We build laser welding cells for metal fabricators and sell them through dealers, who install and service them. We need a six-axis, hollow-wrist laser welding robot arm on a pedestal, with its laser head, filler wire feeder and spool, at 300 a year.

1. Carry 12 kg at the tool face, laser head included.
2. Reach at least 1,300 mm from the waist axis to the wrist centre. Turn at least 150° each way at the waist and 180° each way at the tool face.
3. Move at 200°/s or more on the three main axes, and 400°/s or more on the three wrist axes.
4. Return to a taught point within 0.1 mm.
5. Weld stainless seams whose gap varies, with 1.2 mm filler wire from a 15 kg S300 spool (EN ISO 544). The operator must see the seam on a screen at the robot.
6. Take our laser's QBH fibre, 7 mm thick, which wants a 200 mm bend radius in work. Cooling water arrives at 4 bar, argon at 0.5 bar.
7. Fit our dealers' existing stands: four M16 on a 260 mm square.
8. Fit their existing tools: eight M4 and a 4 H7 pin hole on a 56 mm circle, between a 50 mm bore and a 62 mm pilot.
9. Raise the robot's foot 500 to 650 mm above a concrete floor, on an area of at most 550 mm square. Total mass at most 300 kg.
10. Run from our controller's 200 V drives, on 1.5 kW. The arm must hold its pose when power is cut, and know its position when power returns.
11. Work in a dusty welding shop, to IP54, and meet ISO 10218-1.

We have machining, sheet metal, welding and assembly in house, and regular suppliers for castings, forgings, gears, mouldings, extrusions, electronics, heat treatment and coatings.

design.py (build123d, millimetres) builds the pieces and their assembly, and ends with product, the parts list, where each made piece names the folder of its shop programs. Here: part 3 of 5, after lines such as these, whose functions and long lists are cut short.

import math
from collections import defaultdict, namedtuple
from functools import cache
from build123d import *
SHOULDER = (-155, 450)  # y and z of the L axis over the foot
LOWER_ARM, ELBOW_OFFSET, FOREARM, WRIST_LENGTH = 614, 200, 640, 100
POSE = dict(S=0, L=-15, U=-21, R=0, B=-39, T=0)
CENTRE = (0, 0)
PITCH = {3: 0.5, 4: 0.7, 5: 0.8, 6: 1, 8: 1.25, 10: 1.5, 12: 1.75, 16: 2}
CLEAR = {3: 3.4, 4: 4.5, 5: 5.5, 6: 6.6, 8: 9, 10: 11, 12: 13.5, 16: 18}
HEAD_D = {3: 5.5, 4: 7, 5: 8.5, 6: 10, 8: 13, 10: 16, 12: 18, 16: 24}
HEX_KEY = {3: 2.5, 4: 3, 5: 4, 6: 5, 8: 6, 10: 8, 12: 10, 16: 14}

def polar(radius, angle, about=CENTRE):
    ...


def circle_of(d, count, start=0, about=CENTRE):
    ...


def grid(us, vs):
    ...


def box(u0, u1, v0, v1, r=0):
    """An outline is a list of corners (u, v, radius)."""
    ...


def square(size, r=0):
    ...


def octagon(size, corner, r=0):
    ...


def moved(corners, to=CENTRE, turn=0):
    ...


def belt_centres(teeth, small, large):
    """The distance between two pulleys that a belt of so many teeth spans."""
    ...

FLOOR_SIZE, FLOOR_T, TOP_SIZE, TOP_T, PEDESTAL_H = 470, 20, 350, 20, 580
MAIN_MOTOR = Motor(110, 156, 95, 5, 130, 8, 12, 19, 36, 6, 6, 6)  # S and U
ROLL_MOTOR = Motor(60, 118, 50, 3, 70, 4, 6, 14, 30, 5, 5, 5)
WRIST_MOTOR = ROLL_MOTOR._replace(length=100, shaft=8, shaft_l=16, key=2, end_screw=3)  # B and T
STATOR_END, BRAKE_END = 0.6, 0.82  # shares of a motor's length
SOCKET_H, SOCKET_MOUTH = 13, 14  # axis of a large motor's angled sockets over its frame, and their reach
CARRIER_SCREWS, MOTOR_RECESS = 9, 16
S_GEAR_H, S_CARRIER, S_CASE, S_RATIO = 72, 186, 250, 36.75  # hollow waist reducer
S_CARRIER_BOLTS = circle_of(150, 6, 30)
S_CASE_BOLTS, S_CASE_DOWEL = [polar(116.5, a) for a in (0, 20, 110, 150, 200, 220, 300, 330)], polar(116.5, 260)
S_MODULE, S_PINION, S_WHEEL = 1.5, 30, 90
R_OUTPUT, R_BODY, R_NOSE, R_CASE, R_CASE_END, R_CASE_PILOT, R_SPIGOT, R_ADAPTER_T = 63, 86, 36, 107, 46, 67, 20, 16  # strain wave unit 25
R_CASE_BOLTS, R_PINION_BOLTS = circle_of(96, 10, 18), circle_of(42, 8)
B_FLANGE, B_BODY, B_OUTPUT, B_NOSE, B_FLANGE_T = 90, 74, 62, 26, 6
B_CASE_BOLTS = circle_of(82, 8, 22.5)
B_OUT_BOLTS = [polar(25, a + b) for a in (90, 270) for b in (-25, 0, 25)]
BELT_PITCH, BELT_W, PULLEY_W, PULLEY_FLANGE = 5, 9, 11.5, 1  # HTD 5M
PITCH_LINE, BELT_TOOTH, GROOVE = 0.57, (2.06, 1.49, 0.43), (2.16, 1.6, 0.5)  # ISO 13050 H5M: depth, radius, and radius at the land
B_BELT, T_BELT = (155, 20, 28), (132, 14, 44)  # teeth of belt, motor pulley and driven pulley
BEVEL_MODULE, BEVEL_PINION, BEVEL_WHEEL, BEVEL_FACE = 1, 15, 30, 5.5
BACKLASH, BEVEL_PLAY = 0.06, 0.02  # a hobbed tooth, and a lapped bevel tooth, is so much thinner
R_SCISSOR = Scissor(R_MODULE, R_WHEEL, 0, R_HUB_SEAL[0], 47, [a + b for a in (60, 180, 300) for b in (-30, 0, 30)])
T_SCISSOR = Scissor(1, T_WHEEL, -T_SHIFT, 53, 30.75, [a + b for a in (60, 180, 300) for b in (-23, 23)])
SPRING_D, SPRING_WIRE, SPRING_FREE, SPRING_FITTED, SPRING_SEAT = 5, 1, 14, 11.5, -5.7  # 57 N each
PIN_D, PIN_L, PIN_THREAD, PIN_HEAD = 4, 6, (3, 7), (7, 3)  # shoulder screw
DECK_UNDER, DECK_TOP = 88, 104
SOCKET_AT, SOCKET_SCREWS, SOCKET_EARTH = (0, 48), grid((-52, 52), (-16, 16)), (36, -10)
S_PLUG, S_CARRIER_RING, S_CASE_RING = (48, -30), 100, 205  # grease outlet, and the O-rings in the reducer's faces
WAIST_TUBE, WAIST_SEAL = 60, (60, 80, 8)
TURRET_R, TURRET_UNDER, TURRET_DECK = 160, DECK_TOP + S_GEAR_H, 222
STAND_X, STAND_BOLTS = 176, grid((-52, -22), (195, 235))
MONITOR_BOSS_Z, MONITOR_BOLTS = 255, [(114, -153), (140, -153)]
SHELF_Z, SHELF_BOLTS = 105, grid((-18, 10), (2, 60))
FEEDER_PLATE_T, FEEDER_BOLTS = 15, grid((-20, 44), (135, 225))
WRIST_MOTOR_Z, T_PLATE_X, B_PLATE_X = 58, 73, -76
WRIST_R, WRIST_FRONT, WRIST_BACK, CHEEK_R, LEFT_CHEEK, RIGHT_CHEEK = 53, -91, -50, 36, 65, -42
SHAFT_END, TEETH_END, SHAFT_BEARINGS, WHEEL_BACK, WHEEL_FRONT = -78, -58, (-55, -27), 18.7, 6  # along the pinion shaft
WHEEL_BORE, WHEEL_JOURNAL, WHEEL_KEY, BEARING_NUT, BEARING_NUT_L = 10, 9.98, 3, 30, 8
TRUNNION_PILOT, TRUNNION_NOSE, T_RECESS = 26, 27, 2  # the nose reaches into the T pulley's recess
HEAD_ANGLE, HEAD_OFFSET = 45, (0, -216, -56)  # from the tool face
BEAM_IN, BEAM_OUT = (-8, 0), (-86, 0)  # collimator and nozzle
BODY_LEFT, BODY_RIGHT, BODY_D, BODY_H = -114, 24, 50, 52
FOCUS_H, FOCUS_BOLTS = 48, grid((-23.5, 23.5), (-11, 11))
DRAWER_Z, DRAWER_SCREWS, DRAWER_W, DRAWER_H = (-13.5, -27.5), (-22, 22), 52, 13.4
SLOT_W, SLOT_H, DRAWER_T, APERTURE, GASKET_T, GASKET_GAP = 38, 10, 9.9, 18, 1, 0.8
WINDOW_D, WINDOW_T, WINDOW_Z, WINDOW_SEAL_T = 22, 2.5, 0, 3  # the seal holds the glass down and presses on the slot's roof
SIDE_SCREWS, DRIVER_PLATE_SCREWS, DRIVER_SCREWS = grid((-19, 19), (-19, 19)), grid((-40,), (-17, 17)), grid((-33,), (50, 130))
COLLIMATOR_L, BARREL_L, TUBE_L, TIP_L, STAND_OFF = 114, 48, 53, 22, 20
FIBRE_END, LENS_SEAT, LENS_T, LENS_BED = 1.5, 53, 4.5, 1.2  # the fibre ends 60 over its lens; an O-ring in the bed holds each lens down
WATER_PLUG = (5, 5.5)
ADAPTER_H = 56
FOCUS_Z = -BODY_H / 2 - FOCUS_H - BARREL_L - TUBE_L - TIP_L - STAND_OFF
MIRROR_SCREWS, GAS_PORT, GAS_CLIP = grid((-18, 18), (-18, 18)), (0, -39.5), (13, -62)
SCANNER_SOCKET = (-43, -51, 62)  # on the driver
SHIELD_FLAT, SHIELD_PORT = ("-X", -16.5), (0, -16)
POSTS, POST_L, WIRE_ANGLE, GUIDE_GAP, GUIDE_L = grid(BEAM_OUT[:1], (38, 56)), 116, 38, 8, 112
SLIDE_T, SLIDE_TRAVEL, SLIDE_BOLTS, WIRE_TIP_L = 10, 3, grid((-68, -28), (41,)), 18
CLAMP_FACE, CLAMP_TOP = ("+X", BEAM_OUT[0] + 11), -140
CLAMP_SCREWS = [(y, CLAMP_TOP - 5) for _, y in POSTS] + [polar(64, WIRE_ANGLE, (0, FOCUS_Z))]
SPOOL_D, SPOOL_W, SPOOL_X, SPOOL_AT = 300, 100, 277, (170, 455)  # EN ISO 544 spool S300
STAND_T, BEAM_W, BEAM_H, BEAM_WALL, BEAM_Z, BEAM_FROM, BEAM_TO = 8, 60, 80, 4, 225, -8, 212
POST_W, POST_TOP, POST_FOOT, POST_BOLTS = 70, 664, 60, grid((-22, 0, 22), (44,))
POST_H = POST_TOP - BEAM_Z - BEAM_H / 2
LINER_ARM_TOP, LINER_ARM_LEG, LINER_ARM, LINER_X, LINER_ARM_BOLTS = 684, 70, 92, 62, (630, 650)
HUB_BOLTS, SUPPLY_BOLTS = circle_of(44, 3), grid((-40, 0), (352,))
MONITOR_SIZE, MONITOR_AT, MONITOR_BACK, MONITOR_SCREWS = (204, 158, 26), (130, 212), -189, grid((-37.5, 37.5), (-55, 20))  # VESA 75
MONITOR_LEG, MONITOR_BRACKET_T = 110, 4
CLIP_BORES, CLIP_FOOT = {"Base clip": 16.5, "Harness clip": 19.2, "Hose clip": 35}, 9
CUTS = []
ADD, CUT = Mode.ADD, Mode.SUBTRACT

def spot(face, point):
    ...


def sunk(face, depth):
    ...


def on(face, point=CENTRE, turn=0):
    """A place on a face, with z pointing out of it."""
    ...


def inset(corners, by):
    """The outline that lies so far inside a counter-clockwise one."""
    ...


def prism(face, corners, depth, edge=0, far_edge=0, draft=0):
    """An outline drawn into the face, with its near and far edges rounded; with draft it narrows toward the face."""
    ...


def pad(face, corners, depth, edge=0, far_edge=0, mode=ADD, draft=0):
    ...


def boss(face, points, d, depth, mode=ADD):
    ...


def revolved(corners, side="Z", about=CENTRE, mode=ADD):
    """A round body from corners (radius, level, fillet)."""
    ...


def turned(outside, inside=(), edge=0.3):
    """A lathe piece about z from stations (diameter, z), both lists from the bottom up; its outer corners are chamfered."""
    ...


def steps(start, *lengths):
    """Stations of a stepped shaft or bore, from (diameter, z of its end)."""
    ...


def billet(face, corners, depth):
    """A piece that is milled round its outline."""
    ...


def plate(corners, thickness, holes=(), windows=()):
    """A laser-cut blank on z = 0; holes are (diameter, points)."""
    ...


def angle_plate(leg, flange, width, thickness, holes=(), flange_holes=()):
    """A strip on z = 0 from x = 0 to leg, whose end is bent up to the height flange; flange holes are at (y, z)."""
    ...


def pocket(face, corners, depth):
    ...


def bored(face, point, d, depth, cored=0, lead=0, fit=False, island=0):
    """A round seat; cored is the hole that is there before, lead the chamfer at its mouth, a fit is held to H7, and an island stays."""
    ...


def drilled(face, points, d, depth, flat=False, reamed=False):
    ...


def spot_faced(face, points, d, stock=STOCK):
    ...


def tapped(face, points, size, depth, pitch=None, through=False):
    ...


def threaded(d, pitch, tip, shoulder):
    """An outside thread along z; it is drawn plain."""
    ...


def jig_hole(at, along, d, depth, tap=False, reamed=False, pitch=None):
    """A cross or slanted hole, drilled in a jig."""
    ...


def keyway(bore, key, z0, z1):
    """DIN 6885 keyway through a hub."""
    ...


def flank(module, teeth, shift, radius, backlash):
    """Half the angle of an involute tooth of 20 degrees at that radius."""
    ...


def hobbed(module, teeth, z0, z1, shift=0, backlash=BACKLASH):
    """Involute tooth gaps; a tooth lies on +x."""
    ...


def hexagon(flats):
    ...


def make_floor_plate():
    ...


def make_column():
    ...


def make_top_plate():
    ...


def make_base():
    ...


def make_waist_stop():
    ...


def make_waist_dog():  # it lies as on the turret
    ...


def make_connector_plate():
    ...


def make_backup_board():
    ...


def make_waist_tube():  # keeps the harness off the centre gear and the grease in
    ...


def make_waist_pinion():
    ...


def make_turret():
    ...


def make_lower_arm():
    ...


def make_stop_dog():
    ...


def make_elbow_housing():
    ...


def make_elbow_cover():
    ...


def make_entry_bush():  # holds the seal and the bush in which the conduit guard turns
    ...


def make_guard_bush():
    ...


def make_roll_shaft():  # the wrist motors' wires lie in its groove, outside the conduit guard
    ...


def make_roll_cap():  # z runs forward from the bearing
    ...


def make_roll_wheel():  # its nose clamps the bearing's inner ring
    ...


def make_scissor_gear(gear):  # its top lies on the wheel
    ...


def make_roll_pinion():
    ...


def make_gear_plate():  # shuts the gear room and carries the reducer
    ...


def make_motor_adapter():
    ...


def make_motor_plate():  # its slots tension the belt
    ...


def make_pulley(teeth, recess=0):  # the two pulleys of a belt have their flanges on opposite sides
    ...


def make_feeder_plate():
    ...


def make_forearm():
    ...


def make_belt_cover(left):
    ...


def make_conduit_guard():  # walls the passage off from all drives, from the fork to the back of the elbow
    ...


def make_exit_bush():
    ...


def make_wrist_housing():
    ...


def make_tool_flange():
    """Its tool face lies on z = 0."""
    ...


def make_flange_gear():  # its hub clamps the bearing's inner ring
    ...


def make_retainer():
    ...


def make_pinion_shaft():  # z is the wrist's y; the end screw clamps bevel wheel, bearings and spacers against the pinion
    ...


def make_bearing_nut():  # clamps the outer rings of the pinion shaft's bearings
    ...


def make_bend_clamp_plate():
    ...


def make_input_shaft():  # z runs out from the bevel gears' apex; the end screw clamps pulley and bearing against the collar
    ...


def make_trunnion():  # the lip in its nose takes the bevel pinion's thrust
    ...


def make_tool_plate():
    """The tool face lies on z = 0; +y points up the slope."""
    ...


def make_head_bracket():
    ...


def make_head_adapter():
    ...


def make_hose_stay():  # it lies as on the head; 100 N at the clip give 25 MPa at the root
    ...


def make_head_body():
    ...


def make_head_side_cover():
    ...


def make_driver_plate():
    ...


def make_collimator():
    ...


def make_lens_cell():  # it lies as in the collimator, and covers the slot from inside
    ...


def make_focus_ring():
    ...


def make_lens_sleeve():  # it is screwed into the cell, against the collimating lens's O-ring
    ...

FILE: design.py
def make_focus_housing():
    """Its top lies on z = 0, round the beam."""
    top, under, front = ("+Z", 0), ("-Z", -FOCUS_H), ("-Y", -BODY_D / 2)
    with BuildPart() as piece:
        billet(top, box(-28, 28, -BODY_D / 2, BODY_D / 2, 2), FOCUS_H)
        drilled(top, [CENTRE], APERTURE, FOCUS_H)
        bored(top, CENTRE, 30.1, 4 + LENS_BED, cored=APERTURE)  # for 30 mm optics
        drilled(top, FOCUS_BOLTS, CLEAR[4], 34)
        drilled(under, FOCUS_BOLTS, 7.5, 15, flat=True)
        tapped(under, [CENTRE], 24, 8, pitch=1)
        for z in DRAWER_Z:
            pocket(front, box(-SLOT_W / 2, SLOT_W / 2, z - SLOT_H / 2, z + SLOT_H / 2, SLOT_H / 2), 41)
        tapped(front, grid(DRAWER_SCREWS, DRAWER_Z), 3, 7.5)
        tapped(front, [GAS_PORT], 5, 6)
        drilled(front, [GAS_PORT], 3, 17)
    return piece.part


def make_window_drawer():
    w, seat = DRAWER_W / 2, -BODY_D / 2 - GASKET_GAP
    with BuildPart() as piece:
        billet(("+Z", DRAWER_H / 2), [(-w, seat - 5, 1), (w, seat - 5, 1), (w, seat), (13, seat, 2.5), (13, 15, 3), (-13, 15, 3), (-13, seat, 2.5),
                                      (-w, seat)], DRAWER_H)
        for side in (("+Z", DRAWER_H / 2), ("-Z", -DRAWER_H / 2)):
            pocket(side, box(-22, 22, seat, 21, 5.5), (DRAWER_H - DRAWER_T) / 2)
        drilled(("+Z", DRAWER_T / 2), [CENTRE], APERTURE, DRAWER_T)
        bored(("+Z", DRAWER_T / 2), CENTRE, WINDOW_D + 0.1, DRAWER_T / 2 - WINDOW_Z)
        for x in DRAWER_SCREWS:
            jig_hole((x, seat - 5, 0), (0, 1, 0), CLEAR[3], 6)
    return piece.part


def make_drawer_gasket():
    with BuildPart() as piece:
        plate(box(-DRAWER_W / 2, DRAWER_W / 2, -DRAWER_H / 2, DRAWER_H / 2, 1), GASKET_T, [(CLEAR[3], grid(DRAWER_SCREWS, (0,)))],
              [box(-17, 17, -SLOT_H / 2, SLOT_H / 2, 1)])
    return piece.part


def make_nozzle_barrel():
    with BuildPart() as piece:
        turned([(22, -BARREL_L), (36, 10 - BARREL_L), (36, 0), *steps(0, (22.5, 2), (24, 6))], steps(-BARREL_L, (15, -30), (19, 6)))
        threaded(24, 1, 6, 0)
        tapped(("-Z", -BARREL_L), [CENTRE], 16, 10, pitch=1)
        spot_faced(SHIELD_FLAT, [SHIELD_PORT], 13, 2)
        tapped(SHIELD_FLAT, [SHIELD_PORT], 6, 9, through=True)
    return piece.part


def make_nozzle_tube():
    with BuildPart() as piece:
        turned(steps(-TUBE_L, (16, 14 - TUBE_L), (19, 0), (14.5, 2), (16, 8)), steps(-TUBE_L, (9, -35), (12, 8)))
        threaded(16, 1, 8, 0)
        tapped(("-Z", -TUBE_L), [CENTRE], 10, 9, pitch=1)
    return piece.part


def make_nozzle_tip():
    with BuildPart() as piece:
        turned([(8, -TIP_L), (13, -8), (13, 0), *steps(0, (8.5, 2), (10, 7))], steps(-TIP_L, (6, 7)))
        threaded(10, 1, 7, 0)
    return piece.part


def make_guide_slide():
    """It lies as on the head."""
    top = ("+Z", -ADAPTER_H / 2)
    reach = CLEAR[5] / 2
    with BuildPart() as piece:
        billet(top, [(-96, 29, 3), (-16, 29, 3), (-16, 53, 3), (-70, 53, 8), (-78, 65, 3), (-96, 65, 3)], SLIDE_T)
        for bolt in SLIDE_BOLTS:
            pocket(top, moved(box(-reach - SLIDE_TRAVEL, reach + SLIDE_TRAVEL, -reach, reach, reach), bolt), SLIDE_T + 0.5)
        tapped(("-Z", top[1] - SLIDE_T), POSTS, 6, SLIDE_T, through=True)
    return piece.part


def make_guide_post():
    with BuildPart() as piece:
        turned(steps(-POST_L, (12, 0), (4.5, 2), (6, 9)))
        threaded(6, 1, 9, 0)
    return piece.part


def on_wire(distance):
    """A place on the filler wire's line, so far from the focus."""
    return Vector(BEAM_OUT[0], *polar(distance, WIRE_ANGLE, (0, FOCUS_Z)))


def make_guide_clamp():
    with BuildPart() as piece:
        corner = [(*polar(h, WIRE_ANGLE + 90, (on_wire(s).Y, on_wire(s).Z)), 2) for s, h in ((48, 16), (48, -7), (78, -7))]
        billet(CLAMP_FACE, [(corner[0][0], CLAMP_TOP, 2), *corner, (corner[-1][0], CLAMP_TOP, 2)], 20)
        for post in POSTS:
            jig_hole((*post, CLAMP_TOP), (0, 0, -1), 12.1, 19)
        jig_hole(on_wire(48), (0, *polar(1, WIRE_ANGLE)), 6.1, 40)
        for screw in CLAMP_SCREWS:
            jig_hole(spot(CLAMP_FACE, screw), (-1, 0, 0), 4, 10.5, tap=True)
    return piece.part


def make_wire_guide():  # z runs back from the end of its tip
    with BuildPart() as piece:
        turned(steps(WIRE_TIP_L, (6, GUIDE_L)), steps(WIRE_TIP_L, (3.3, WIRE_TIP_L + 9), (2, GUIDE_L)), edge=0.2)
        tapped(("-Z", WIRE_TIP_L), [CENTRE], 4, 6.5)
    return piece.part


# ================================================================ spool stand and monitor bracket
def make_stand_plate():
    with BuildPart() as piece:
        plate([(-88, 155, 6), (-20, 155, 6), (-20, 179, 6), (20, 179, 6), (20, 368, 6), (-112, 368, 6), (-112, 275, 20), (-88, 255, 20)], STAND_T,
              [(CLEAR[8], STAND_BOLTS), (CLEAR[6], SUPPLY_BOLTS)])
    return piece.part


def make_stand_beam():
    with BuildPart() as piece:
        with BuildSketch():
            RectangleRounded(BEAM_W, BEAM_H, 2 * BEAM_WALL)
            RectangleRounded(BEAM_W - 2 * BEAM_WALL, BEAM_H - 2 * BEAM_WALL, BEAM_WALL, mode=CUT)
        extrude(amount=BEAM_TO - BEAM_FROM)
        for along, across in POST_BOLTS:
            jig_hole((BEAM_W / 2 + STAND_T - across, -BEAM_H / 2, SPOOL_AT[0] - BEAM_FROM + along), (0, 1, 0), 6, BEAM_WALL + 3, tap=True)
    return piece.part


def make_stand_post():
    """x runs down from its top."""
    with BuildPart() as piece:
        angle_plate(POST_H, POST_FOOT, POST_W, STAND_T, [(CLEAR[8], moved(HUB_BOLTS, (POST_TOP - SPOOL_AT[1], 0), 180))],
                    [(CLEAR[6], POST_BOLTS)])
        for z in LINER_ARM_BOLTS:
            jig_hole((POST_TOP - z, 0, 0), (0, 0, 1), 6, STAND_T + 3, tap=True)
    return piece.part


def make_liner_arm():
    with BuildPart() as piece:
        angle_plate(LINER_ARM_LEG, LINER_ARM, POST_W, STAND_T, [(CLEAR[6], [(z - LINER_ARM_TOP + LINER_ARM_LEG, 0) for z in LINER_ARM_BOLTS])])
        jig_hole((LINER_ARM_LEG, 0, LINER_X), (-1, 0, 0), 10, STAND_T + 3, tap=True)
    return piece.part


def make_monitor_bracket():
    foot = MONITOR_BOSS_Z + MONITOR_BRACKET_T - MONITOR_LEG
    with BuildPart() as piece:
        angle_plate(MONITOR_LEG, 45, 88, MONITOR_BRACKET_T, [(CLEAR[4], [(MONITOR_AT[1] + z - foot, x) for x, z in MONITOR_SCREWS])],
                    [(CLEAR[6], [(x - MONITOR_AT[0], y - MONITOR_BACK) for x, y in MONITOR_BOLTS])])
    return piece.part


# ================================================================ standard parts
def ring(bore, outside, z0, z1, mode=ADD):
    revolved(box(bore / 2, outside / 2, z0, z1), mode=mode)


def make_ring(bore, outside, width):
    with BuildPart() as piece:
        ring(bore, outside, 0, width)
    return piece.part


def make_cap_screw(size, length):
    head = HEAD_D[size] / 2
    with BuildPart() as piece:
        revolved([(0, -length), (size / 2 - 0.4, -length), (size / 2, 0.4 - length), (size / 2, 0), (head, 0), (head, 0.9 * size),
                  (head - 0.1 * size, size), (0, size)])
        pad(("+Z", size), hexagon(HEX_KEY[size]), 0.55 * size, mode=CUT)
    return piece.part


def make_set_screw(length):
    with BuildPart() as piece:
        boss(("+Z", 0), [CENTRE], 4, length)
        pad(("+Z", 0), hexagon(2), 2, mode=CUT)
    return piece.part


def make_anchor_nut():
    with BuildPart() as piece:
        pad(("-Z", 0), hexagon(18), 10.8)
        boss(("-Z", 0), [CENTRE], 12, 11, CUT)
    return piece.part


def make_pin(d, z0, z1):
    with BuildPart() as piece:
        ring(0, d, z0, z1)
    return piece.part


def make_key(shaft, size, length):
    with BuildPart() as piece:
        pad(("+X", shaft / 2 + 0.4 * size), box(-size / 2, size / 2, -length / 2, length / 2, size / 2), size)
    return piece.part


def make_shoulder_screw():
    (size, length), (head, height) = PIN_THREAD, PIN_HEAD
    with BuildPart() as piece:
        turned(steps(-length, (size, 0), (PIN_D, PIN_L), (head, PIN_L + height)), edge=0.15)
        threaded(size, PITCH[size], -length, 0)
        pad(("+Z", PIN_L + height), hexagon(2), 1.5, mode=CUT)
    return piece.part


def make_scissor_spring():
    with BuildPart() as piece:
        revolved(box(SPRING_D / 2 - SPRING_WIRE, SPRING_D / 2, SPRING_SEAT, SPRING_SEAT + SPRING_FITTED, 0.48 * SPRING_WIRE))
    return piece.part


def make_lip_seal(shaft, outside, width):
    a, b = shaft / 2, outside / 2
    with BuildPart() as piece:
        revolved([(a + 1, 0), (b, 0), (b, width), (b - 1.2, width), (b - 1.2, 1.5), (a + 2, 1.5), (a + 1.5, width - 0.5), (a - 0.1, width - 0.5),
                  (a - 0.1, width - 1.5)])
    return piece.part


def make_o_ring(bore, cord):
    with BuildPart() as piece:
        Torus((bore + cord) / 2, cord / 2)
    return piece.part


def make_window_seal():
    with BuildPart() as piece:
        turned(steps(0, (WINDOW_D + 0.3, WINDOW_SEAL_T)), steps(0, (APERTURE, WINDOW_SEAL_T)), edge=0.6)
    return piece.part


def make_tie_post(length):
    with BuildPart() as piece:
        pad(("-Z", 0), hexagon(8), length)
        boss(("+Z", 0), [CENTRE], 5, 8)
        threaded(5, PITCH[5], -8, 0)
    return piece.part


def make_grease_plug(size):
    with BuildPart() as piece:
        turned(steps(-8, (size, 0), (size + 4, 3)))
        threaded(size, 1, -8, 0)
        pad(("+Z", 3), hexagon(size / 2), 5, mode=CUT)
    return piece.part


def make_clip(d):
    """The bundle runs along x; the screw goes down through the foot."""
    middle = CLIP_FOOT + d / 2
    with BuildPart() as piece:
        pad(("-Z", 0), box(-8, 8, -9, 9, 2), CLIP_FOOT + 3)
        revolved(box(d / 2, d / 2 + 3, -8, 8, 1), "X", (0, middle))
        boss(("+X", 9), [(0, middle)], d, 18, CUT)
        boss(("-Z", 3), [CENTRE], 9.5, d + 12, CUT)
        boss(("-Z", 0), [CENTRE], CLEAR[5], 3, CUT)
    return piece.part


def make_gland(size, bore):
    with BuildPart() as piece:
        revolved([(0, -9), (size / 2, -9), (size / 2, 5), (size / 2 + 2, 5), (size / 2 + 2, 22, 4), (0, 22)])
        pad(("-Z", 0), hexagon(size + 5), 5)
        threaded(size, 1.5, -9, 0)
        boss(("+Z", 22), [CENTRE], bore, 31, CUT)
        boss(("+Z", 6), [CENTRE], size - 4, 15, CUT)
    return piece.part


def make_fitting(thread, hose):
    with BuildPart() as piece:
        turned(steps(-0.8 * thread, (thread, 0), (hose + 4, 16)), steps(-0.8 * thread, (2.5, 6), (hose, 16)))
        threaded(thread, PITCH[thread], -0.8 * thread, 0)
    return piece.part


def make_wire_tip():
    with BuildPart() as piece:
        turned([(3, 0), (6, 12), (6, WIRE_TIP_L), *steps(WIRE_TIP_L, (4, WIRE_TIP_L + 5))], [(1.3, 0), (1.3, WIRE_TIP_L + 2), (2.6, WIRE_TIP_L + 5)], edge=0.1)
        threaded(4, PITCH[4], WIRE_TIP_L + 5, WIRE_TIP_L)
    return piece.part


def make_water_plug():  # as set: its ball has spread the grooved sleeve into the wall
    d, length = WATER_PLUG
    with BuildPart() as piece:
        ring(0, d + 0.08, -length, 0)
        ring(0, d - 1.2, -2.5, 0, CUT)
        with Locations((0, 0, -2.5)):
            Sphere(d / 2 - 0.4)
    return piece.part


def make_liner_union():
    with BuildPart() as piece:
        turned(steps(-14, (10, 0), (12, 16)), steps(-14, (6, 0), (2.5, 2), (8, 16)))
    return piece.part


def make_base_socket():
    with BuildPart() as piece:
        pad(("-Z", 0), box(-58, 58, -22, 22, 4), 4)
        pad(("-Z", -18), box(-44, 44, -17, 17, 4), 46)
        pad(("+Z", 28), box(-40, 40, -13, 13, 2), 18, mode=CUT)
        boss(("+Z", 4), SOCKET_SCREWS, CLEAR[4], 4, CUT)
        tapped(("-Z", -18), [SOCKET_EARTH], 5, 10)  # terminal of the leading earth contact
        boss(("+X", 49), [(0, 18)], 7, 5)  # pins of the locking lever
        boss(("-X", -49), [(0, 18)], 7, 5)
    return piece.part


# ================================================================ servo motors: the flange lies on z = 0, the shaft points down
def motor_sockets(motor):
    """Mouth and way out of the power socket and the encoder socket."""
    if motor == ROLL_MOTOR:
        return [(Vector(0, motor.frame / 2, motor.length * share), Vector(0, 1, 0)) for share in (0.5, 0.64)]
    if motor == WRIST_MOTOR:
        return [(Vector(x, 0, motor.length), Vector(0, 0, 1)) for x in (-11, 11)]
    return [(Vector(SOCKET_MOUTH, motor.frame / 2 + SOCKET_H, motor.length * share), Vector(1, 0, 0)) for share in (0.71, 0.89)]


def motor_socket(motor, index, size):
    mouth, _ = motor_sockets(motor)[index]
    pad(("+X", mouth.X), box(mouth.Y - 24, mouth.Y + size / 2, mouth.Z - size / 2, mouth.Z + size / 2, 5), 2 * mouth.X, far_edge=4)


def make_motor_stator(motor):
    end, bore = motor.length * STATOR_END, motor.frame * 0.5
    with BuildPart() as piece:
        pad(("-Z", 0), square(motor.frame, motor.frame / 10), motor.flange)
        pad(("-Z", 1), octagon(motor.frame, 0.3 * motor.frame, motor.frame / 12), end - 1, far_edge=1)
        ring(0, motor.pilot - 0.02, -motor.pilot_l, 0)
        boss(("-Z", 0), circle_of(motor.pcd, 4, 45), CLEAR[motor.screw], motor.flange, CUT)
        ring(0, motor.shaft + 4.2, -motor.pilot_l, end, CUT)
        ring(0, bore + 1, motor.flange + 4, end - 6, CUT)  # air gap
        for z in (motor.flange + 4, end - 11):  # rooms of the end windings
            ring(0, 0.85 * motor.frame, z, z + 5, CUT)
        if motor.frame > 100:
            ring(motor.pilot - 2.4, motor.pilot + 1, -4, -2, CUT)  # O-ring groove
    return piece.part


def make_motor_brake(motor):
    start, end = motor.length * STATOR_END, motor.length * BRAKE_END
    with BuildPart() as piece:
        pad(("-Z", start), octagon(motor.frame, 0.3 * motor.frame, motor.frame / 12), end - start, 1, 1)
        if motor.frame > 100:
            motor_socket(motor, 0, 22)
        ring(0, motor.shaft + 4.2, start, end, CUT)
        ring(0, 0.7 * motor.frame, start + 2, start + 7, CUT)  # room of the friction disc
    return piece.part


def make_motor_encoder(motor):
    start, r = motor.length * BRAKE_END, motor.frame * 0.47
    with BuildPart() as piece:
        revolved([(0, start), (r, start), (r, start + 0.4 * (motor.length - start), 5), (0.68 * r, motor.length, 4), (0, motor.length)])
        if motor.frame > 100:
            motor_socket(motor, 1, 16)
            pad(("+Z", motor.length + 3), box(-28, 28, -20, 20, 6), 4, edge=1.5)  # lid over the encoder's board
            for screw in grid((-22, 22), (-14, 14)):
                boss(("+Z", motor.length + 5), [screw], 6, 2)
                pad(("+Z", motor.length + 5), moved(hexagon(2.5), screw), 1.5, mode=CUT)
            for screw in circle_of(1.7 * r, 4, 45):  # sunk screws of the cap
                boss(("+Z", motor.length), [screw], 10, 15, CUT)
                boss(("+Z", motor.length - 11), [screw], 7, 4)
                pad(("+Z", motor.length - 11), moved(hexagon(3), screw), 2, mode=CUT)
        ring(0, r + 4, start, start + 9, CUT)  # room of the code disc
    return piece.part


def keyed_end(motor, shoulder, end):
    """A shaft end with its DIN 6885 key and tapped centre."""
    low, high = sorted((shoulder, end))
    ring(0, motor.shaft - 0.02, low, high)
    pad(("+X", motor.shaft / 2 + 0.4 * motor.key), box(-motor.key / 2, motor.key / 2, low + 1, high - 2, motor.key / 2), motor.key)
    tapped(("+Z" if end > shoulder else "-Z", end), [CENTRE], motor.end_screw, 2.5 * motor.end_screw)


def make_motor_rotor(motor):
    brake, encoder = motor.length * STATOR_END, motor.length * BRAKE_END
    with BuildPart() as piece:
        ring(0, motor.shaft + 4, -motor.shoulder, encoder + 6)
        ring(0, motor.frame * 0.5, motor.flange + 4.3, brake - 6.3)  # magnets
        ring(0, 0.66 * motor.frame, brake + 2.3, brake + 6.7)  # friction disc
        ring(0, 0.44 * motor.frame, encoder + 4, encoder + 6)  # code disc
        keyed_end(motor, -motor.shoulder, -motor.shaft_l)
    return piece.part


# ================================================================ reducers: the output face lies on z = 0, the input is above
def make_cycloid_case(gear):
    seat = gear.nose + gear.flange
    with BuildPart() as piece:
        turned(steps(5, (gear.pilot - 0.02, gear.nose), (gear.flange_d, seat), (gear.pilot - 0.06, seat + gear.back)),
               steps(5, (gear.carrier + 0.4, gear.nose - 4), (gear.carrier + 10.4, seat + 4), (gear.carrier + 0.4, seat + gear.back)), edge=0.8)
        boss(("+Z", seat), circle_of(gear.pcd, gear.screws, 15), CLEAR[gear.screw], gear.flange, CUT)
        ring(gear.pilot - 3.2, gear.pilot + 1, seat + 8, seat + 10.7, CUT)  # O-ring groove
    return piece.part


def make_cycloid_carrier(gear):
    seat = gear.nose + gear.flange
    with BuildPart() as piece:
        turned(steps(0, (gear.carrier - 0.06, gear.nose - 3.7), (gear.carrier + 10, seat + 3.7), (gear.carrier - 0.02, seat + 8)),
               steps(0, (24, 16), (38, seat + 8)), edge=0.8)
        boss(("-Z", seat + 8), circle_of(0.55 * gear.carrier + 6, 3), 14, 3)  # three cranks with their spur wheels
        boss(("-Z", seat + 11), circle_of(0.55 * gear.carrier + 6, 3), 0.55 * gear.carrier - 29, 9)
        ring(0, 25, 2, 5)  # sealing cap
        tapped(("-Z", 0), circle_of(gear.out_pcd, CARRIER_SCREWS), gear.out_screw, 2 * gear.out_screw + 3)
    return piece.part


def make_input_gear(motor):
    """It lies as on the motor's shaft."""
    with BuildPart() as piece:
        turned(steps(-motor.shaft_l - 10, (34, -motor.shoulder)),
               steps(-motor.shaft_l - 10, (CLEAR[6], -motor.shaft_l - 1), (motor.shaft, -motor.shoulder)))
        keyway(motor.shaft, motor.key, -motor.shaft_l, -motor.shoulder)
    return piece.part


def make_waist_carrier():
    with BuildPart() as piece:
        turned(steps(0, (S_CARRIER - 0.08, 22), (S_CARRIER + 14, 50), (S_CARRIER - 0.02, S_GEAR_H - 4)),
               steps(0, (92, 3), (70, 20), (100.4, 33), (84.4, S_GEAR_H - 4)), edge=0.8)
        tapped(("-Z", 0), S_CARRIER_BOLTS, 12, 24)
        ring(S_CARRIER_RING - 0.3, S_CARRIER_RING + 5.1, 0, 1.6, CUT)  # O-ring groove
    return piece.part


def make_waist_case():
    with BuildPart() as piece:
        turned(steps(8, (216, 46), (S_CASE - 0.08, S_GEAR_H)),
               steps(8, (S_CARRIER + 0.4, 21.7), (S_CARRIER + 14.4, 50.3), (S_CARRIER + 0.4, S_GEAR_H)), edge=0.8)
        tapped(("+Z", S_GEAR_H), S_CASE_BOLTS, 10, S_GEAR_H - 46, through=True)
        boss(("+Z", S_GEAR_H), [S_CASE_DOWEL], 8, 12, CUT)
        ring(S_CASE_RING - 0.3, S_CASE_RING + 5.1, S_GEAR_H - 1.6, S_GEAR_H, CUT)  # O-ring groove
    return piece.part


def make_centre_gear():
    low = TURRET_DECK - DECK_TOP - MAIN_MOTOR.shaft_l
    with BuildPart() as piece:
        turned(steps(20.3, (100, 32.7), (84, low), (S_MODULE * (S_WHEEL + 2), low + 15)), steps(20.3, (WAIST_TUBE + 4, low + 15)))
        hobbed(S_MODULE, S_WHEEL, low, low + 15)
    return piece.part


def make_roll_output():
    with BuildPart() as piece:
        turned(steps(0, (R_OUTPUT, 5), (72, 17), (R_OUTPUT - 1, R_CASE_END - 1)), edge=0.2)
        ring(0, R_SPIGOT, 0, 5, CUT)
        ring(0, R_OUTPUT - 2.6, 20, R_CASE_END, CUT)  # flexspline cup
        tapped(("-Z", 0), R_PINION_BOLTS, 8, 14)
    return piece.part


def make_roll_housing():
    with BuildPart() as piece:
        turned(steps(1.5, (R_BODY - 0.02, R_NOSE), (R_CASE, R_CASE_END), (R_CASE_PILOT - 0.02, R_CASE_END + 3)),
               steps(1.5, (R_OUTPUT + 0.4, 4.7), (72.4, 17.3), (R_OUTPUT - 0.6, R_CASE_END + 3)))
        boss(("-Z", R_NOSE), R_CASE_BOLTS, CLEAR[5], R_CASE_END - R_NOSE, CUT)
    return piece.part


def make_roll_input():
    """It lies as on the motor's shaft."""
    end, shoulder = -ROLL_MOTOR.shaft_l - 0.5, -ROLL_MOTOR.shoulder
    with BuildPart() as piece:
        turned(steps(end, (26, end + 4), (R_OUTPUT - 3, end + 13), (26, shoulder)), steps(end, (ROLL_MOTOR.shaft, shoulder)))
        keyway(ROLL_MOTOR.shaft, ROLL_MOTOR.key, end, shoulder)
    return piece.part


def make_bend_output():
    with BuildPart() as piece:
        turned(steps(0, (B_OUTPUT - 0.02, 14), (52, 25)))
        ring(0, 50.4, 15, 25, CUT)  # flexspline cup
        tapped(("-Z", 0), B_OUT_BOLTS, 5, 10)
    return piece.part


def make_bend_housing():
    with BuildPart() as piece:
        turned(steps(2.5, (B_BODY - 0.02, B_NOSE), (B_FLANGE, B_NOSE + B_FLANGE_T), (44, 37)),
               steps(2.5, (B_OUTPUT + 0.4, 14.3), (52.4, 25.5), (12.3, 37)))
        boss(("-Z", B_NOSE), B_CASE_BOLTS, CLEAR[4], B_FLANGE_T, CUT)
    return piece.part


def make_bend_input():
    shoulder = RIGHT_CHEEK - B_PLATE_X + WRIST_MOTOR.shoulder
    with BuildPart() as piece:
        turned(steps(17, (50, 25.2), (12, shoulder)))
        keyed_end(WRIST_MOTOR, shoulder, shoulder + PULLEY_W - 0.5)
    return piece.part


def belt_wrap(belt):
    """Slope of a belt's runs in degrees, their length, and the pitch radii."""
    r1, r2 = (n * BELT_PITCH / (2 * math.pi) for n in belt[1:])
    slope = math.asin((r2 - r1) / belt_centres(*belt))
    return math.degrees(slope), belt_centres(*belt) * math.cos(slope), r1, r2


def make_belt(belt):
    """The motor pulley turns about z, the driven one lies toward +x."""
    slope, run, r1, r2 = belt_wrap(belt)
    far, wrap = (belt_centres(*belt), 0), math.radians(180 + 2 * slope) * r2

    def along(s, out):
        if s <= run:
            return polar(s, slope, polar(r1 + out, 90 + slope))
        if s <= run + wrap:
            return polar(r2 + out, 90 + slope - math.degrees((s - run) / r2), far)
        if s <= 2 * run + wrap:
            return polar(s - run - wrap, 180 - slope, polar(r2 + out, -90 - slope, far))
        return polar(r1 + out, -90 - slope - math.degrees((s - 2 * run - wrap) / r1))

    height, r, root = BELT_TOOTH
    land, foot = -PITCH_LINE + 0.03, r + root
    side = [(-foot, land), polar(root, 45, (-foot, land - root)), (-r, land - root)]
    tooth = [side, [side[2], (0, land - height), (r, land - root)], [(-s, out) for s, out in side[::-1]], [(foot, land), (BELT_PITCH - foot, land)]]
    back = [along(s, 1.1) for s in (0, run, run + wrap / 2, run + wrap, 2 * run + wrap)] + [(-r1 - 1.1, 0)]
    with BuildPart() as piece:
        with BuildLine() as rim:
            Line(*back[:2])
            ThreePointArc(*back[1:4])
            Line(*back[3:5])
            ThreePointArc(*back[4:], back[0])
        points = [[along((k + 0.5) * BELT_PITCH + s, out) for s, out in stroke] for k in range(belt[0]) for stroke in tooth]
        points[-1][-1] = points[0][0]
        teeth = Wire([Edge.make_line(*p) if len(p) == 2 else Edge.make_three_point_arc(*p) for p in points])
        extrude(Face(rim.wire(), [teeth]), BELT_W, dir=(0, 0, 1), clean=False)
    return piece.part


def make_bevel_gear(teeth, mate, bore, hub, back, phase, pin=None):
    """The cone's apex is the origin; phase is the angle from the pin hole or the keyway to a tooth."""
    cone = math.atan2(teeth, mate)
    radius, height, virtual = BEVEL_MODULE * teeth / 2, BEVEL_MODULE * mate / 2, teeth / math.cos(cone)
    toe = 1 - BEVEL_FACE / math.hypot(radius, height)

    def heel(h, side=0):
        r = BEVEL_MODULE * (virtual / 2 + h)
        return Vector(radius + BEVEL_MODULE * h * math.cos(cone), side * r * math.radians(flank(BEVEL_MODULE, virtual, 0, r, BEVEL_PLAY)),
                      height - BEVEL_MODULE * h * math.sin(cone))

    section = [heel(h, 1) for h in (-1.5, -0.4, 0.3, 0.95)] + [heel(h, -1) for h in (0.95, 0.3, -0.4, -1.5)]
    tooth, root = Solid.make_loft([Wire.make_polygon([p * share for p in section]) for share in (1, toe)], ruled=True), heel(-1.25)
    with BuildPart() as piece:
        revolved([(bore / 2, root.Z * toe), (root.X * toe, root.Z * toe), (root.X, root.Z), (root.X, root.Z + 1.5), (hub / 2, root.Z + 1.5),
                  (hub / 2, back), (bore / 2, back)])
        add([tooth.rotate(Axis.Z, phase + 360 * k / teeth) for k in range(teeth)])
        if pin:
            boss(("+X", hub), [(0, pin)], 2, 2 * hub, CUT)
        else:
            keyway(bore, WHEEL_KEY, 0, back)
            ring(0, 15, 0, WHEEL_FRONT, CUT)
    return piece.part


# ================================================================ units of the head, the feeder and the spool
def mirror_mount(stub):
    pad(("-Z", 0), square(44, 3), 4)
    boss(("+Z", 4), MIRROR_SCREWS, CLEAR[3], 4, CUT)
    ring(0, 27.9, -11, 0)
    pad(("+Z", -11), moved(box(-13, 13, -2, 0), turn=-45), stub)  # its face lies on the beam's axis


def make_scanner():
    with BuildPart() as piece:
        mirror_mount(25)
        revolved([(0, 4), (21.5, 4), (21.5, 42, 3), (0, 42)])
        ring(42, 44, 34, 34.6, CUT)  # seam of the end cap
    return piece.part


def make_dichroic_mirror():
    with BuildPart() as piece:
        mirror_mount(26)
    return piece.part


def make_scanner_driver():
    """It lies as on the head."""
    with BuildPart() as piece:
        pad(("+Z", 152), box(-40, 9, -74, -28, 4), 124, 2, 2)
        pad(("+X", 9), box(-67, -35, 36, 144, 3), 0.8, mode=CUT)
        pad(("+X", 8.8), box(-66, -36, 37, 143, 2), 1)  # lid
        for screw in grid((-62, -40), (41, 139)):
            boss(("+X", 10.3), [screw], 5, 2)
            pad(("+X", 10.3), moved(hexagon(2), screw), 1.2, mode=CUT)
        pad(("+Z", 166), box(-30, 2, -62, -36, 3), 15, edge=2)
        boss(("+Z", 36), [GAS_CLIP], 11, 6)  # eye for the gas hose
        boss(("+Z", 36), [GAS_CLIP], 6, 6, CUT)
        tapped(("+Y", -28), DRIVER_SCREWS, 4, 8)
        boss(("-X", -52), [(-45, 95)], 12, 13)  # outlet of the shield gas valve
        boss(("-X", SCANNER_SOCKET[0]), [SCANNER_SOCKET[1:]], 12, 4)
    return piece.part


def make_camera():
    with BuildPart() as piece:
        turned(steps(-6, (32, 0), (48, 8), (32, 40), (37, 62), (32, 116)))
        threaded(32, 1, -6, 0)
        pad(("-Z", 21), square(46, 3), 4)  # flange of the lens tube
        pad(("-Z", 114), box(-30, 22, -22, 22, 4), 52, 2, 2)
        boss(("+Z", 180), [(-10, -6)], 12, 15)
        boss(("-Z", -6), [CENTRE], 24, 30, CUT)
    return piece.part


def make_fibre_socket():
    with BuildPart() as piece:
        turned(steps(-8, (24, 0), (34, 30), (42, 48), (32, 60)), steps(-8, (16, FIBRE_END), (20, 60)))
        threaded(24, 1, -8, 0)
    return piece.part


def make_fibre_plug():
    with BuildPart() as piece:
        turned(steps(FIBRE_END, (19.96, 60), (26, 125), (15, 150)))
        boss(("+Z", 132), [(0, -18), (0, 18)], 8, 26)  # water spigots
        pad(("+Z", 116), box(-6, 6, -24, 24, 3), 12)
    return piece.part


FEED_Z, FEED_IN, FEED_OUT = ELBOW_OFFSET - SHELF_Z - FEEDER_PLATE_T, 322, 60
FEED_ROLLS, FEEDER_KNOBS, FEEDER_MOTOR_AT = grid((165, 235), (FEED_Z - 16, FEED_Z + 16)), [(10, 130), (10, 270)], (-22, 40)


def make_feeder_frame():
    with BuildPart() as piece:
        pad(("-Z", 0), box(-30, 54, 122, 240, 6), 14)
        pad(("-X", -38), [(105, 8, 8), (255, 8, 20), (300, 42, 8), (300, 96, 8), (262, 118, 10), (140, 118, 10), (105, 96, 8)], 30, 3)
        for y0, y1 in ((105, 143), (257, 300)):  # guides of the wire
            pad(("+X", 22), box(y0, y1, 44, 96, 6), 32, edge=3)
        for y0, y1 in ((146, 198), (202, 254)):  # pressure arms
            pad(("+X", 18), box(y0, y1, FEED_Z + 33, FEED_Z + 43, 4), 30, edge=2)
        boss(("+Y", FEED_IN), [(0, FEED_Z)], 11, 24)
        boss(("-Y", FEED_OUT), [(0, FEED_Z)], 11, 48)
        boss(("+Y", FEED_IN), [(0, FEED_Z)], 3, FEED_IN - FEED_OUT, CUT)
        tapped(("-Z", 0), FEEDER_BOLTS, 6, 14, through=True)
        tapped(("+X", -8), FEED_ROLLS, 8, 14)
        tapped(("+Z", 96), FEEDER_KNOBS, 6, 10)
        boss(("-Y", 105), [FEEDER_MOTOR_AT], 20, 8, CUT)
    return piece.part


def make_feed_roll():
    with BuildPart() as piece:
        turned(steps(-12, (8, 0), (31, 5), (30, 7.4), (28, 8.6), (30, 14), (12, 20)))
        threaded(8, PITCH[8], -12, 0)
    return piece.part


def make_feeder_knob():
    with BuildPart() as piece:
        turned(steps(-8, (6, 0), (8, 30), (17, 76)), edge=0.9)
        threaded(6, PITCH[6], -8, 0)
    return piece.part


def make_feeder_motor():
    with BuildPart() as piece:
        revolved([(0, -6), (10, -6), (10, 0), (27, 0), (27, 84, 6), (10, 84), (10, 90), (0, 90)])
    return piece.part


def make_spool():
    with BuildPart() as piece:
        revolved([(26, 0), (34, 0), (34, 44), (84, 44), (86, 0), (SPOOL_D / 2, 0, 1.5), (SPOOL_D / 2, 5), (92, 5), (92, SPOOL_W - 5),
                  (SPOOL_D / 2, SPOOL_W - 5),
                  (SPOOL_D / 2, SPOOL_W, 1.5), (86, SPOOL_W), (84, SPOOL_W - 44), (34, SPOOL_W - 44), (34, SPOOL_W), (26, SPOOL_W)])
        add([prism(("-Z", 4), moved(box(32, 88, -1.5, 1.5), turn=60 * k), SPOOL_W - 8) for k in range(6)])
    return piece.part


def make_spool_axle():
    with BuildPart() as piece:
        turned(steps(0, (62, 16), (24, 110)))
        tapped(("-Z", 0), HUB_BOLTS, 8, 16, through=True)
    return piece.part


def make_spool_drum():
    with BuildPart() as piece:
        turned(steps(-8.8, (70, 0), (51.6, SPOOL_W - 5), (44, SPOOL_W + 16)), steps(-8.8, (24.2, SPOOL_W + 16)))
        threaded(44, 3, SPOOL_W + 16, SPOOL_W - 5)
    return piece.part


def make_spool_nut():
    with BuildPart() as piece:
        revolved([(0, 0), (38, 0), (38, 24, 5), (0, 24)])
        boss(("+Z", 24), circle_of(86, 8), 18, 20, CUT)
        tapped(("-Z", 0), [CENTRE], 44, 19, pitch=3, through=True)
    return piece.part


def make_beam_plug():
    with BuildPart() as piece:
        pad(("+Z", 3), box(-BEAM_W / 2, BEAM_W / 2, -BEAM_H / 2, BEAM_H / 2, 8), 3, edge=1.5)
        pad(("+Z", 0), inset(box(-BEAM_W / 2, BEAM_W / 2, -BEAM_H / 2, BEAM_H / 2, 8), BEAM_WALL), 14)
        pad(("+Z", 0), inset(box(-BEAM_W / 2, BEAM_W / 2, -BEAM_H / 2, BEAM_H / 2, 8), BEAM_WALL + 2), 14, mode=CUT)
    return piece.part


def make_monitor():
    """Its back lies on z = 0."""
    w, h, t = MONITOR_SIZE
    with BuildPart() as piece:
        pad(("+Z", t), box(-w / 2, w / 2, -h / 2, h / 2, 6), t, 2, 4)
        pad(("+Z", t), box(13 - w / 2, w / 2 - 13, 22 - h / 2, h / 2 - 11), 4, mode=CUT)
        boss(("+Z", t + 1), [(x, 11 - h / 2) for x in range(-12, 60, 14)], 7, 2)
        tapped(("-Z", 0), MONITOR_SCREWS, 4, 8)
    return piece.part


def make_monitor_screen():
    w, h, t = MONITOR_SIZE
    with BuildPart() as piece:
        pad(("+Z", t - 2), inset(box(13 - w / 2, w / 2 - 13, 22 - h / 2, h / 2 - 11), 1.2), 2)
    return piece.part


def make_monitor_supply():
    """It lies as on the stand plate."""
    with BuildPart() as piece:
        pad(("+Z", 0), box(-52, 42, 334, 420, 5), 32, far_edge=3)
        tapped(("+Z", 0), SUPPLY_BOLTS, 6, 10)
    return piece.part


# ================================================================ where the links stand
WORLD = Location()

FOOT = Pos(0, 0, PEDESTAL_H)
LOWER = FOOT * Pos(0, *SHOULDER) * Rot(POSE["L"], 0, 0)
ELBOW = LOWER * Pos(0, 0, LOWER_ARM) * Rot(-POSE["U"], 0, 0)
FORE = ELBOW * Pos(0, -FOREARM, ELBOW_OFFSET)
WRIST = FORE * Rot(-POSE["B"], 0, 0)
TOOL_FACE = WRIST * on(("-Y", -WRIST_LENGTH))
BRACKET = WRIST * Pos(0, -WRIST_LENGTH, 0) * Rot(-HEAD_ANGLE, 0, 0)
HEAD = BRACKET * Pos(*HEAD_OFFSET)


def at(frame, *point):
    return [round(v, 3) for v in (frame * Pos(*point)).position]


def way(frame, *direction):
    return [round(v, 6) for v in (frame * Pos(*(direction or (0, 0, 1)))).position - frame.position]


# ================================================================ list of pieces
SHAPES, PIECES = {}, {}
BLUE, BLACK, WHITE, ALUMINIUM, STEEL = "#0b63c4 paint", "#141416 paint", "#e9e9e6 paint", "aluminium", "bright steel"


def listed(name, make, sizes, entry, threads):
    CUTS.clear()
    SHAPES[name] = make(*sizes)
    found = [dict(male=True, d=c["d"], pitch=c["pitch"], **{"from": [0, 0, c["shoulder"]], "to": [0, 0, c["tip"]]})
             for c in CUTS if c["kind"] == "threaded"]
    found += [dict(male=False, d=c["size"], pitch=c["pitch"], **{"from": list(spot(c["face"], p)), "to": list(spot(sunk(c["face"], c["depth"]), p))})
              for c in CUTS if c["kind"] == "tapped" for p in c["points"]]
    PIECES[name] = {**entry, "threads": found} if threads and found else entry


def made(name, material, finish, make, *sizes, threads=False):
    listed(name, make, sizes, dict(folder=name.lower().replace(" ", "_"), material=material, finish=finish), threads)


def bought(name, what, material, finish, grams, make, *sizes, **more):
    listed(name, make, sizes, dict(bought=what, material=material, finish=finish, grams=grams, **more), True)


def standard(name, what, make, *sizes, **more):
    listed(name, make, sizes, dict(bought=what, **more), False)


def list_made_pieces():
    plain, cast, billets, alloy = "mild steel S235", "aluminium A356", "aluminium 6061-T6", "alloy steel 42CrMo4"
    cased = "case-hardening steel 16MnCr5"
    made("Floor plate", plain, "#74767a paint", make_floor_plate)
    made("Column", plain, BLACK, make_column)
    made("Top plate", plain, BLACK, make_top_plate)
    made("Base", "cast iron", BLUE, make_base)
    made("Connector plate", plain, BLUE, make_connector_plate)
    made("Backup board", "FR4", "green plastic", make_backup_board)
    made("Waist tube", "steel C45", "blackened steel", make_waist_tube)
    made("Waist pinion", alloy, STEEL, make_waist_pinion)
    made("Waist stop", "structural steel S355", "brass", make_waist_stop)
    made("Waist dog", alloy, "blackened steel", make_waist_dog)
    made("Turret", cast, BLUE, make_turret)
    made("Lower arm", cast, BLUE, make_lower_arm)
    made("Stop dog", "steel C45", "blackened steel", make_stop_dog)
    made("Elbow housing", cast, BLUE, make_elbow_housing)
    made("Elbow cover", cast, BLUE, make_elbow_cover)
    made("Entry bush", billets, ALUMINIUM, make_entry_bush)
    made("Guard bush", "acetal (POM)", "black plastic", make_guard_bush)
    made("Roll shaft", "steel C45", STEEL, make_roll_shaft)
    made("Roll cap", "steel C45", "blackened steel", make_roll_cap)
    made("Roll wheel", alloy, STEEL, make_roll_wheel)
    made("Roll scissor gear", alloy, STEEL, make_scissor_gear, R_SCISSOR)
    made("Roll pinion", alloy, STEEL, make_roll_pinion)
    made("Gear plate", billets, ALUMINIUM, make_gear_plate)
    made("Motor adapter", billets, ALUMINIUM, make_motor_adapter)
    made("Motor plate", plain, "zinc steel", make_motor_plate)
    for axis, belt in (("B", B_BELT), ("T", T_BELT)):
        made(f"{axis} motor pulley", billets, ALUMINIUM, make_pulley, belt[1])
        made(f"{axis} driven pulley", billets, ALUMINIUM, make_pulley, belt[2], T_RECESS * (axis == "T"))
    made("Forearm", cast, BLUE, make_forearm)
    made("Left belt cover", cast, BLUE, make_belt_cover, True)
    made("Right belt cover", cast, BLUE, make_belt_cover, False)
    made("Conduit guard", billets, "#1b1b1d anodised", make_conduit_guard)
    made("Exit bush", billets, "#1b1b1d anodised", make_exit_bush)
    made("Wrist housing", cast, BLUE, make_wrist_housing, threads=True)
    made("Tool flange", alloy, STEEL, make_tool_flange)
    made("Flange gear", cased, STEEL, make_flange_gear)
    made("Flange scissor gear", cased, STEEL, make_scissor_gear, T_SCISSOR)
    made("Retainer", "steel C45", "brass", make_retainer)
    made("Pinion shaft", cased, STEEL, make_pinion_shaft)
    made("Bearing nut", "steel C45", "blackened steel", make_bearing_nut, threads=True)
    made("Bend clamp plate", "steel C45", "blackened steel", make_bend_clamp_plate)
    made("Input shaft", alloy, STEEL, make_input_shaft)
    made("Trunnion", "steel C45", STEEL, make_trunnion)
    for name, make in (("Tool plate", make_tool_plate), ("Head bracket", make_head_bracket), ("Hose stay", make_hose_stay),
                       ("Head side cover", make_head_side_cover), ("Driver plate", make_driver_plate), ("Guide clamp", make_guide_clamp),
                       ("Feeder plate", make_feeder_plate)):
        made(name, billets, ALUMINIUM, make)
    for name, make in (("Head body", make_head_body), ("Collimator", make_collimator), ("Focus housing", make_focus_housing),
                       ("Nozzle barrel", make_nozzle_barrel), ("Nozzle tube", make_nozzle_tube), ("Head adapter", make_head_adapter),
                       ("Lens cell", make_lens_cell), ("Lens sleeve", make_lens_sleeve), ("Focus ring", make_focus_ring),
                       ("Guide slide", make_guide_slide)):
        made(name, billets, ALUMINIUM, make, threads=True)
    made("Window drawer", billets, "#1d4fa8 anodised", make_window_drawer)
    made("Drawer gasket", "silicone", "black rubber", make_drawer_gasket)
    made("Nozzle tip", "copper", "copper", make_nozzle_tip, threads=True)
    made("Guide post", "steel C45", "nickel", make_guide_post, threads=True)
    made("Wire guide", "brass C360", "brass", make_wire_guide)
    made("Stand plate", plain, WHITE, make_stand_plate)
    made("Stand beam", plain, WHITE, make_stand_beam)
    made("Stand post", plain, WHITE, make_stand_post)
    made("Liner arm", plain, WHITE, make_liner_arm)
    made("Monitor bracket", plain, BLACK, make_monitor_bracket)
